**Hand-over after the visit to a vacuum furnace builder**

They need a short, all-metal flexible bellows for DN100 vacuum lines, to go between a pump and a chamber or rigid pipe. Their pipes never quite meet, heat moves them, and the pump shakes. With our other line builders I expect 600 a year. It is a mid-priced catalogue item.

Both ends are ISO-K 100 to ISO 1609:
- rim 130 mm across, 12 mm thick
- front recess 102 mm across, 4.5 mm deep, for a centring ring with a 101.7 to 101.9 mm lip
- flat sealing face outside the recess, Ra 0.8
- back groove from 115 to 125 mm across, 2 mm deep, for claws, which need 10 mm clear behind the flange
- round rim groove, 3 mm wide, 5 mm behind the face, for a bolt ring's retaining wire

What they ask for:
- No more than 150 mm face to face at rest.
- It shortens by 8 mm, lengthens by 5 mm or bends by 4 degrees, one at a time, 5,000 times under vacuum.
- A fitter closes it by the full 8 mm by hand, before pumping, with 250 N at most.
- The neighbours are anchored and can each hold 1.5 kN along the line.
- The line's 100 mm bore is not narrowed.
- Vacuum to 1e-7 mbar, helium leak below 1e-8 mbar l/s, venting to 1.3 bar absolute.
- Dry air, nitrogen and argon.
- Baking at up to 150 °C, the limit of the FKM seals, at whatever length it was fitted.
- It keeps the pump's shaking off the chamber.
- It can be laid on its side on a bench without harm.

We'd build it in our own shop, which machines and welds vacuum fittings. The lathes have no face-grooving tool, and any new tooling has to pay for itself at this volume.

**Design reasoning**

**What one bar does to a short pipe**

The ends are settled by ISO 1609, so the design is really about the 125 mm or so between them. That length has to move by 8 mm, stay soft enough for a fitter's hands, and not fold up when the air presses on it from outside.

A thin corrugated metal wall does all this without a sliding seal. I can make it from stamped discs welded at their edges, or form it from one tube. Discs give far more travel for their length, but thirteen folds of them need 25 ring welds between discs, and each is a possible leak. The brief asks for only 8 mm, so I take the formed tube, which has one lengthwise seam.

The vacuum also pulls the two ends together. Folds between 104 and 128 mm across have a mean area of about 105 cm², so the pull is 105 cm² × 1.013 bar, or 1.06 kN. Tie rods could carry it, but rods that fix the length also stop the movement I am asked for. The neighbours are anchored for 1.5 kN each, so I leave the rods out. I leave out a braid too: it would stiffen the pipe, and venting puts only 0.3 bar of net pressure inside.

**Height, thickness and number of folds**

The folds have to stand outwards, because the bore may not shrink below 100 mm. I put the roots at 104 mm outside, which leaves 103.6 mm inside. The crowns have to stay inside the 130 mm rims, or the foil would carry the weight on a bench. At 128 mm they clear the bench by 1 mm, and the folds are 12 mm high. The crown is 1.23 times the root, which a tube of this steel can be formed to.

The foil is a single ply of 316L, 0.2 mm thick. It is low in carbon for welding and resists pitting better than 304L, which matters most in the thinnest wall. Its axial stiffness is roughly 1.7 × D × E × t³ / (n × w³) = 1.7 × 115.8 × 195,000 × 0.2³ / (13 × 12³), or 14 N/mm. Closing it by 8 mm then takes about 110 N. Foil of 0.3 mm would be 3.4 times as stiff and need some 370 N, and so would folds only 8 mm high. Thinner foil is softer, but the stress from the vacuum rises with 1/t²: at 0.15 mm it is 1.8 times as high, and the wall dents more easily.

Thirteen folds at 7 mm pitch take 91 mm. I rate the bellows a little above the brief, at 9 mm in, 6 mm out or 5 degrees. That is 0.69 mm a fold in compression, 0.46 mm in extension, and 57.9 mm × 0.087 / 13 = 0.39 mm in bending. I estimate the foil's stress at 125 MPa under vacuum alone, and 255 MPa more for each millimetre that a fold closes, so 302 MPa at 9 mm of compression, all still to be tested. The cold-worked foil should yield at about 480 MPa cold and 300 MPa at 150 °C, so I don't anneal it after forming. The baking sets the number of folds: nine would have to take 0.89 mm each for the brief's 8 mm, which brings the total to about 350 MPa, above the hot yield. Thirteen take 0.62 mm each, and the total is 282 MPa. Fourteen folds with the same ends would make the pipe 155 mm long, over the limit.

Our dies leave the crown and the gap about equally wide, so the crowns are 3.7 mm wide with 3.3 mm between them. At full compression 2.6 mm of that gap is left.

**Keeping the foil away from the claws**

I could weld the foil's neck straight to the flange. Then 0.2 mm foil would stand bare where claws and spanners go, and it would have to be joined to a 12 mm ring. Instead a short, turned 304L cuff sits between them. It reaches 11.75 mm behind the flange, just past the 10 mm that the claws need, and is 109.5 mm across at most, inside the 115 mm where the claw groove begins. The first fold's wall is 18 mm behind the flange. Cuffs 5 mm longer would bring the pipe to 158 mm.

The cuff is 107.9 mm outside with a 1.65 mm wall, and drops into a 108 mm socket, 4.5 mm deep, in the flange's back. Between the socket's floor and the centring recess I keep a land 3 mm thick, so that the weld is away from the recess and its pull hardly dishes the sealing face. The land's bore is 100 mm and the cuff's is 104.6 mm, so the weld lies in the step between them and not in the bore.

**Joints that hide no gas**

A lap welded on its outer side leaves a crevice that feeds gas into the vacuum for days. A lap welded on both sides shuts gas in. So every joint has one sealing weld, on the vacuum side, and its gap opens to the air.

For the foil this means a weld deep inside the cuff. The neck, 104 ± 0.1 mm, goes 4.25 mm into the cuff, whose throat is 104.2 mm across. That leaves 0.1 to 0.35 mm of play, too much to weld foil across, so a roller expander presses it out against the throat and onto a 1 mm long cone. The foil's edge then lies tight at the cone's wide end, where a laser reaches it through the flange's bore. The cone also resists the neck being drawn out. The weld has little to carry: about 210 N from the air on the folds and 80 N from 6 mm of extension, so 290 N over a foil section of 65 mm², or 4.5 MPa. A lip on the cuff stiffens its mouth against the expander, and the mouth's inner edge is rounded to 0.5 mm where the neck bears on it.

**How each piece is made**

At 1,200 flanges a year forging dies don't pay, so the flange is turned from 304L hollow bar. The back and rim come first and the sealing face last. Without a face-grooving tool, the claw groove has to be milled. The cuff is turned from 110 mm tube, with seat, outside and throat in one chucking so that they run true. The lip is 109.5 mm so that it cleans up.

The bellows starts as foil rolled and seam welded into a tube, then hydroformed in split dies that leave both ends plain. The necks are trimmed with a rotary knife to 9 mm beyond the end folds. Centring rings, O-rings and claws are bought by the customer, and nothing else is fitted.

All five pieces are cleaned first. Each cuff is then TIG welded into its flange from the bore, without filler and with a chill cap on the sealing face, while there is no foil nearby to burn. One neck is pushed into the first cuff, expanded and laser welded. The second flange and cuff go on in a jig that holds the faces parallel and 148 mm apart, and that neck is done likewise. Then come the leak test, a last cleaning, and caps.

**Against the brief**

- Length: met, 148 mm at rest.
- Ends: met as drawn, with the sizes of ISO 1609. The recess is held to H10, which leaves the ring's lip at least 0.1 mm of play. Recess and face are to be checked again after welding.
- Claws: met. One fold closes by only 0.7 mm, so at least 17 mm stays clear behind the flange, around the cuff.
- Movement: rated above all three figures, with the crowns apart throughout. The stresses and the 5,000 cycles are to be tested.
- Hand force: met by calculation, about 110 N at 8 mm.
- Pull on the neighbours: met, 1.06 kN plus 0.08 kN at full extension, 1.14 kN in all.
- Bore: met, 100 mm at the flanges' lands, the narrowest place.
- Vacuum and leak rate: to be tested, with helium on every unit. Venting at 1.3 bar is to be tested too; nine folds should buckle sideways only at about 2 bar of net inside pressure, and thirteen at 2 × (9 / 13)², or about 1 bar, against the 0.3 bar of venting.
- Gases: met. Wet chlorine compounds would pit the foil.
- Baking at 150 °C: not shown yet at the brief's 8 mm of compression. There the estimated stress is 125 + 255 × 8 / 13 = 282 MPa, below the foil's hot yield of about 300 MPa. That leaves only 6% between two estimates, so before release the stress has to be worked out with the foil's thickness as formed, and the hot yield measured on formed foil. The stress is to be tested hot as well. If the margin doesn't hold, the folds have to change. At 9 mm it would be 302 MPa, so I rate the baking to 8 mm only.
- Pump vibration: to be tested.
- Laying it down: met, it rests on its rims.
- Price: not costed.
- New tooling: not shown to pay for itself. Whatever we must buy for hydroforming, expanding and laser welding has to be costed against 600 units a year before we order it.

Some weak spots stay open. A short bellows allows little sideways offset: 1 mm already costs 3 × 115.8 × 1 / (13 × 91) = 0.29 mm a fold. Movements that come together add up in the same folds, so the ratings hold only one at a time. Nothing stops over-extension, and only the crowns meeting stops compression, so the pipework has to keep it within its travel. The furnace builder has still to confirm that the anchors do so; otherwise limit stops must be added. Dented foil can't be repaired, and the whole unit is replaced. The forming dies and the neck trim need a first article before we promise deliveries.

design.py (build123d, millimetres) builds the pieces and their assembly, and ends with product, the parts list, where each made piece names the folder of its shop programs. Its other words: bodies: what moves as one, the first standing still; joins: how the copies of a body hold; joints: a tree, each at 0 in the pose drawn; springs: their two ends; order: each copy with the way it comes from, and how far; show: about six seconds of the product at work; stands: false if it is held, hung or bolted down; mounted: what a wall, door or bench holds; set: formed after fitting; flexes: a piece that bends as the hinge; part_of: the larger machine; yearly: how many are made in a year; spec: the ratings, loads, sizes and flows of such a product; turn: leaves its place by turning; tolerances: datums, sizes and fits that matter, by piece.

FILE: design.py
from build123d import *


LENGTH = 148  # face to face
BREAK = 0.3  # broken edges
CORNER_R = 0.4  # turned inside corners
IT8, IT10 = 0.054, 0.14  # tolerance bands from 80 to 120 across

# Flange, ISO-K 100 to ISO 1609
FLANGE_D, FLANGE_T = 130, 12
RECESS_D, RECESS_DEPTH = 102, 4.5  # takes the ISO 100 centring ring
FLANGE_BORE = 100  # the cuff is welded to the back of this land
CLAW_INNER_D, CLAW_OUTER_D, CLAW_DEPTH, CLAW_R = 115, 125, 2, 0.5  # groove for ISO-K claw clamps
WIRE_R, WIRE_Z = 1.5, 5  # rim groove for the retaining wire of a rotatable ISO-F bolt ring
SOCKET_D = 108  # takes the cuff
SEAT_Z = 7.5  # floor of the socket: the weld stays clear of the recess, and its pull hardly dishes the face

# Bellows
FOLDS, PITCH = 13, 7
CREST_D, NECK_D = 128, 104
CROWN_W = 3.7
FOIL = 0.2  # one ply, left cold-worked, with one lengthwise seam that is not drawn
BELLOWS_BORE = NECK_D - 2 * FOIL
NECK_L = 9  # plain tube beyond each end fold, as trimmed; its end lies in the cuff
BELLOWS_L = FOLDS * PITCH + 2 * NECK_L
FOLDS_Z = PITCH / 2  # where the first fold begins
COMPRESSION, EXTENSION, BEND = 9, 6, 5  # rated travel, or bend in degrees, each by itself; baked at 8 mm of compression at most

# Cuff
SOCKET_PLAY, NECK_PLAY = 0.1, 0.2  # in the socket, and round the neck until it is expanded
CUFF_D = SOCKET_D - SOCKET_PLAY
CUFF_BORE = 104.6
SPAN = 100.5  # between the lips of the cuffs
CUFF_L = (LENGTH - SPAN) / 2 - SEAT_Z  # from its seat to the face of the lip
LEAD_IN = 0.5  # clears the socket's corner
LIP_D = 109.5
LIP_R = 0.5  # the round-edged lip stiffens the mouth against the expander
LIP_X = LIP_D / 2 - LIP_R  # radius to the centre of that edge
RELIEF_D, RELIEF_W = 106.2, 2  # notch behind the lip
BAND_D, BAND_W = 108.6, 1.5  # low sloping band behind the relief
THROAT_D, MOUTH_R = NECK_D + NECK_PLAY, 0.5  # takes the neck, and bears it on a round edge
CONE_L = 1  # from throat to bore: the foil's end is rolled out onto this cone
WELD_Z = (LENGTH - BELLOWS_L) / 2 - SEAT_Z  # from the seat to the foil's edge, at the cone's wide end

AXIS_Z = FLANGE_D / 2


def make_flange():
    """Sealing face on z = 0, back face up."""
    with BuildPart() as flange:
        with BuildSketch(Plane.XZ) as section:
            with Locations((FLANGE_BORE / 2, 0)):
                Rectangle((FLANGE_D - FLANGE_BORE) / 2, FLANGE_T, align=Align.MIN)
            # centring recess and socket
            RectangleRounded(RECESS_D, 2 * RECESS_DEPTH, CORNER_R, mode=Mode.SUBTRACT)
            with Locations((0, FLANGE_T)):
                RectangleRounded(SOCKET_D, 2 * (FLANGE_T - SEAT_Z), CORNER_R, mode=Mode.SUBTRACT)
            # claw groove
            with Locations(((CLAW_INNER_D + CLAW_OUTER_D) / 4, FLANGE_T)):
                RectangleRounded((CLAW_OUTER_D - CLAW_INNER_D) / 2, 2 * CLAW_DEPTH, CLAW_R, mode=Mode.SUBTRACT)
            # rim groove
            with Locations((FLANGE_D / 2, WIRE_Z)):
                Circle(WIRE_R, mode=Mode.SUBTRACT)
            front, *_, back = section.vertices().group_by(Axis.Y)
            bore, *_, rim = section.vertices().group_by(Axis.X)
            chamfer({*front, *back, *rim, *bore}, BREAK)
        revolve(axis=Axis.Z)
    return flange.part


def make_cuff():
    """Seat on z = 0, lip and mouth up."""
    relief_z = CUFF_L - 2 * LIP_R
    band_z = relief_z - RELIEF_W
    with BuildPart() as cuff:
        with BuildSketch(Plane.XZ) as section:
            Polygon(
                (CUFF_BORE / 2, 0), (CUFF_D / 2, 0), (CUFF_D / 2, band_z - BAND_W), (BAND_D / 2, band_z),
                (RELIEF_D / 2, relief_z), (LIP_X, relief_z), (LIP_X, CUFF_L),
                (THROAT_D / 2, CUFF_L), (THROAT_D / 2, WELD_Z + CONE_L), (CUFF_BORE / 2, WELD_Z),
                align=None,
            )
            chamfer(section.vertices().sort_by_distance((CUFF_D / 2, 0))[0], LEAD_IN)
            fillet(section.vertices().sort_by_distance((THROAT_D / 2, CUFF_L))[0], MOUTH_R)
            fillet(section.vertices().sort_by_distance((RELIEF_D / 2, relief_z))[0], CORNER_R)
            with Locations((LIP_X, CUFF_L - LIP_R)):
                Circle(LIP_R)
        revolve(axis=Axis.Z)
    return cuff.part


def make_bellows(expanded=True):
    """U-shaped convolutions between two necks, which are plain until they are expanded into the cuffs."""
    crown_r = CROWN_W / 2
    root_r = PITCH / 2 - crown_r
    crown_x, root_x = CREST_D / 2 - crown_r, NECK_D / 2 + root_r
    edge_z = FOLDS_Z - NECK_L
    mouth_z = edge_z + CUFF_L - WELD_Z
    rolled = [(CUFF_BORE / 2, edge_z), (THROAT_D / 2, edge_z + CONE_L), (THROAT_D / 2, mouth_z - MOUTH_R), (NECK_D / 2, mouth_z)]
    with BuildPart() as bellows:
        with BuildSketch(Plane.XZ):
            with BuildLine():  # the outer skin
                neck = Polyline(*(rolled if expanded else [(NECK_D / 2, edge_z)]), (NECK_D / 2, FOLDS_Z))
                mirror(neck, about=Plane.XZ.offset(-edge_z - BELLOWS_L / 2))
                for fold in range(FOLDS):
                    z = FOLDS_Z + fold * PITCH
                    rise = CenterArc((root_x, z), root_r, 180, -90)
                    crown = CenterArc((crown_x, z + PITCH / 2), crown_r, -90, 180)
                    fall = CenterArc((root_x, z + PITCH), root_r, 270, -90)
                    Line(rise @ 1, crown @ 0)
                    Line(crown @ 1, fall @ 0)
                offset(amount=FOIL, side=Side.LEFT, kind=Kind.INTERSECTION)
            make_face()
        revolve(axis=Axis.Z)
    return bellows.part


if __name__ == "__main__":
    flange, cuff, bellows = make_flange(), make_cuff(), make_bellows()
    assembly = Compound(children=[
        Location((-LENGTH / 2, 0, AXIS_Z), (0, 90, 0)) * flange,  # Flange-1
        Location((LENGTH / 2, 0, AXIS_Z), (0, -90, 0)) * flange,  # Flange-2
        Location((SEAT_Z - LENGTH / 2, 0, AXIS_Z), (0, 90, 0)) * cuff,  # Cuff-1
        Location((LENGTH / 2 - SEAT_Z, 0, AXIS_Z), (0, -90, 0)) * cuff,  # Cuff-2
        Location((-FOLDS_Z - FOLDS * PITCH / 2, 0, AXIS_Z), (0, 90, 0)) * bellows,  # Bellows-1
    ])

SEAL_RANGE_C = [-20, 150]  # what the FKM O-rings of the mating centring rings bear
COPIES = ["Flange-1", "Cuff-1", "Bellows-1", "Cuff-2", "Flange-2"]
product = {
    "name": "ISO-K 100 flexible vacuum bellows",
    "part_of": "vacuum pumping line",
    "yearly": 600,
    "stands": False,
    "mounted": ["Flange-1"],  # both flanges are clawed into the line, and the second moves with its pipe
    "pieces": {
        "Flange": {"folder": "flange", "material": "stainless steel 304L", "finish": "bright stainless"},
        "Cuff": {"folder": "cuff", "material": "stainless steel 304L", "finish": "satin stainless"},
        # its necks are roller-expanded after fitting
        "Bellows": {"folder": "bellows", "material": "stainless steel 316L", "finish": "stainless", "set": True},
    },
    "bodies": {"fixed end": ["Flange-1", "Cuff-1", "Bellows-1"], "free end": ["Flange-2", "Cuff-2"]},
    "joins": [
        # TIG ring welds on the vacuum side, without filler
        ["Cuff-1", "Flange-1", "weld"],
        ["Cuff-2", "Flange-2", "weld"],
        # laser welds through the flanges' bores fuse the foil's edges on the vacuum side, so each lap opens only to the air
        ["Bellows-1", "Cuff-1", "weld"],
        ["Bellows-1", "Cuff-2", "weld"],
    ],
    # The convolutions alone carry the free end and spring it back; the pipework must keep it within the rated travel.
    "joints": [{"name": "flex", "type": "turn-slide", "on": "fixed end", "moves": "free end", "flexes": "Bellows-1",
                "at": [0, 0, AXIS_Z], "axis": [1, 0, 0], "about": [0, 0, 1],
                "range": {"slide": [-COMPRESSION, EXTENSION], "turn": [-BEND, BEND]}}],
    "springs": [{"copy": "Bellows-1", "from": ["fixed end", [-BELLOWS_L / 2, 0, AXIS_Z]], "to": ["free end", [BELLOWS_L / 2, 0, AXIS_Z]]}],
    "order": [
        {"put": ["Flange-1"]},
        {"put": ["Cuff-1"], "from": [1, 0, 0], "travel": FLANGE_T},
        {"group": "free end", "steps": [{"put": ["Flange-2"]}, {"put": ["Cuff-2"], "from": [-1, 0, 0], "travel": FLANGE_T}]},
        {"put": ["Bellows-1"], "from": [1, 0, 0], "travel": FLANGE_T},
        {"put": ["@free end"], "from": [1, 0, 0], "travel": FLANGE_T},
    ],
    "show": [
        {"move": {"flex.slide": -COMPRESSION}, "seconds": 1.2},
        {"move": {"flex.slide": EXTENSION}, "seconds": 1.4},
        {"move": {"flex.slide": 0}, "seconds": 0.5},
        {"move": {"flex.turn": BEND}, "seconds": 0.8},
        {"move": {"flex.turn": -BEND}, "seconds": 1.4},
        {"move": {"flex.turn": 0}, "seconds": 0.7},
    ],
    "tolerances": {
        "Flange": {"general": "ISO 2768-mK", "datums": [[CLAW_INNER_D / 2, 0, 0], [RECESS_D / 2, 0, RECESS_DEPTH / 2]], "features": [
            {"at": [CLAW_INNER_D / 2, 0, 0], "place": 0.05, "ra": 0.8},  # sealing face
            {"at": [RECESS_D / 2, 0, RECESS_DEPTH / 2], "size": "H10"},
            {"at": [SOCKET_D / 2, 0, (SEAT_Z + FLANGE_T) / 2], "size": "H8", "position": 0.1},
        ]},
        "Cuff": {"general": "ISO 2768-mK", "datums": [[(CUFF_BORE + CUFF_D) / 4, 0, 0], [CUFF_D / 2, 0, CUFF_L / 2]], "features": [
            {"at": [CUFF_D / 2, 0, CUFF_L / 2], "size": "h8"},
            {"at": [THROAT_D / 2, 0, (WELD_Z + CONE_L + CUFF_L - MOUTH_R) / 2], "size": "H8", "position": 0.05},
        ]},
        "Bellows": {"general": "ISO 2768-cL", "features": [
            {"at": [NECK_D / 2, 0, z], "size": [-NECK_PLAY / 2, NECK_PLAY / 2]} for z in (0, 2 * FOLDS_Z + FOLDS * PITCH)  # necks
        ]},
    },
    "spec": {
        "mates": [
            ["Flange-1", "ISO-K100 flange", [-LENGTH / 2, 0, AXIS_Z], [-1, 0, 0]],
            ["Flange-2", "ISO-K100 flange", [LENGTH / 2, 0, AXIS_Z], [1, 0, 0]],
        ],
        "size": [LENGTH, FLANGE_D, FLANGE_D],
        "grams": 1200,
        "vacuum": COPIES,
        "wetted": COPIES,
        "meets": ["air", "N2", "Ar"],
        "mbar": 1e-8,
        "bar": 1.5,  # absolute
        "bake_c": SEAL_RANGE_C[1],
        "range_c": SEAL_RANGE_C,
        "celsius": SEAL_RANGE_C,
        "loads": [{"in": "Bellows-1", "bar": 1}],  # the air presses from outside, and the anchors take 1.06 kN
        "flows": [{"of": "vacuum", "bar": 1, "in": [FLANGE_T - LENGTH / 2, 0, AXIS_Z], "out": [LENGTH / 2 - FLANGE_T, 0, AXIS_Z], "bore": FLANGE_BORE}],
    },
}
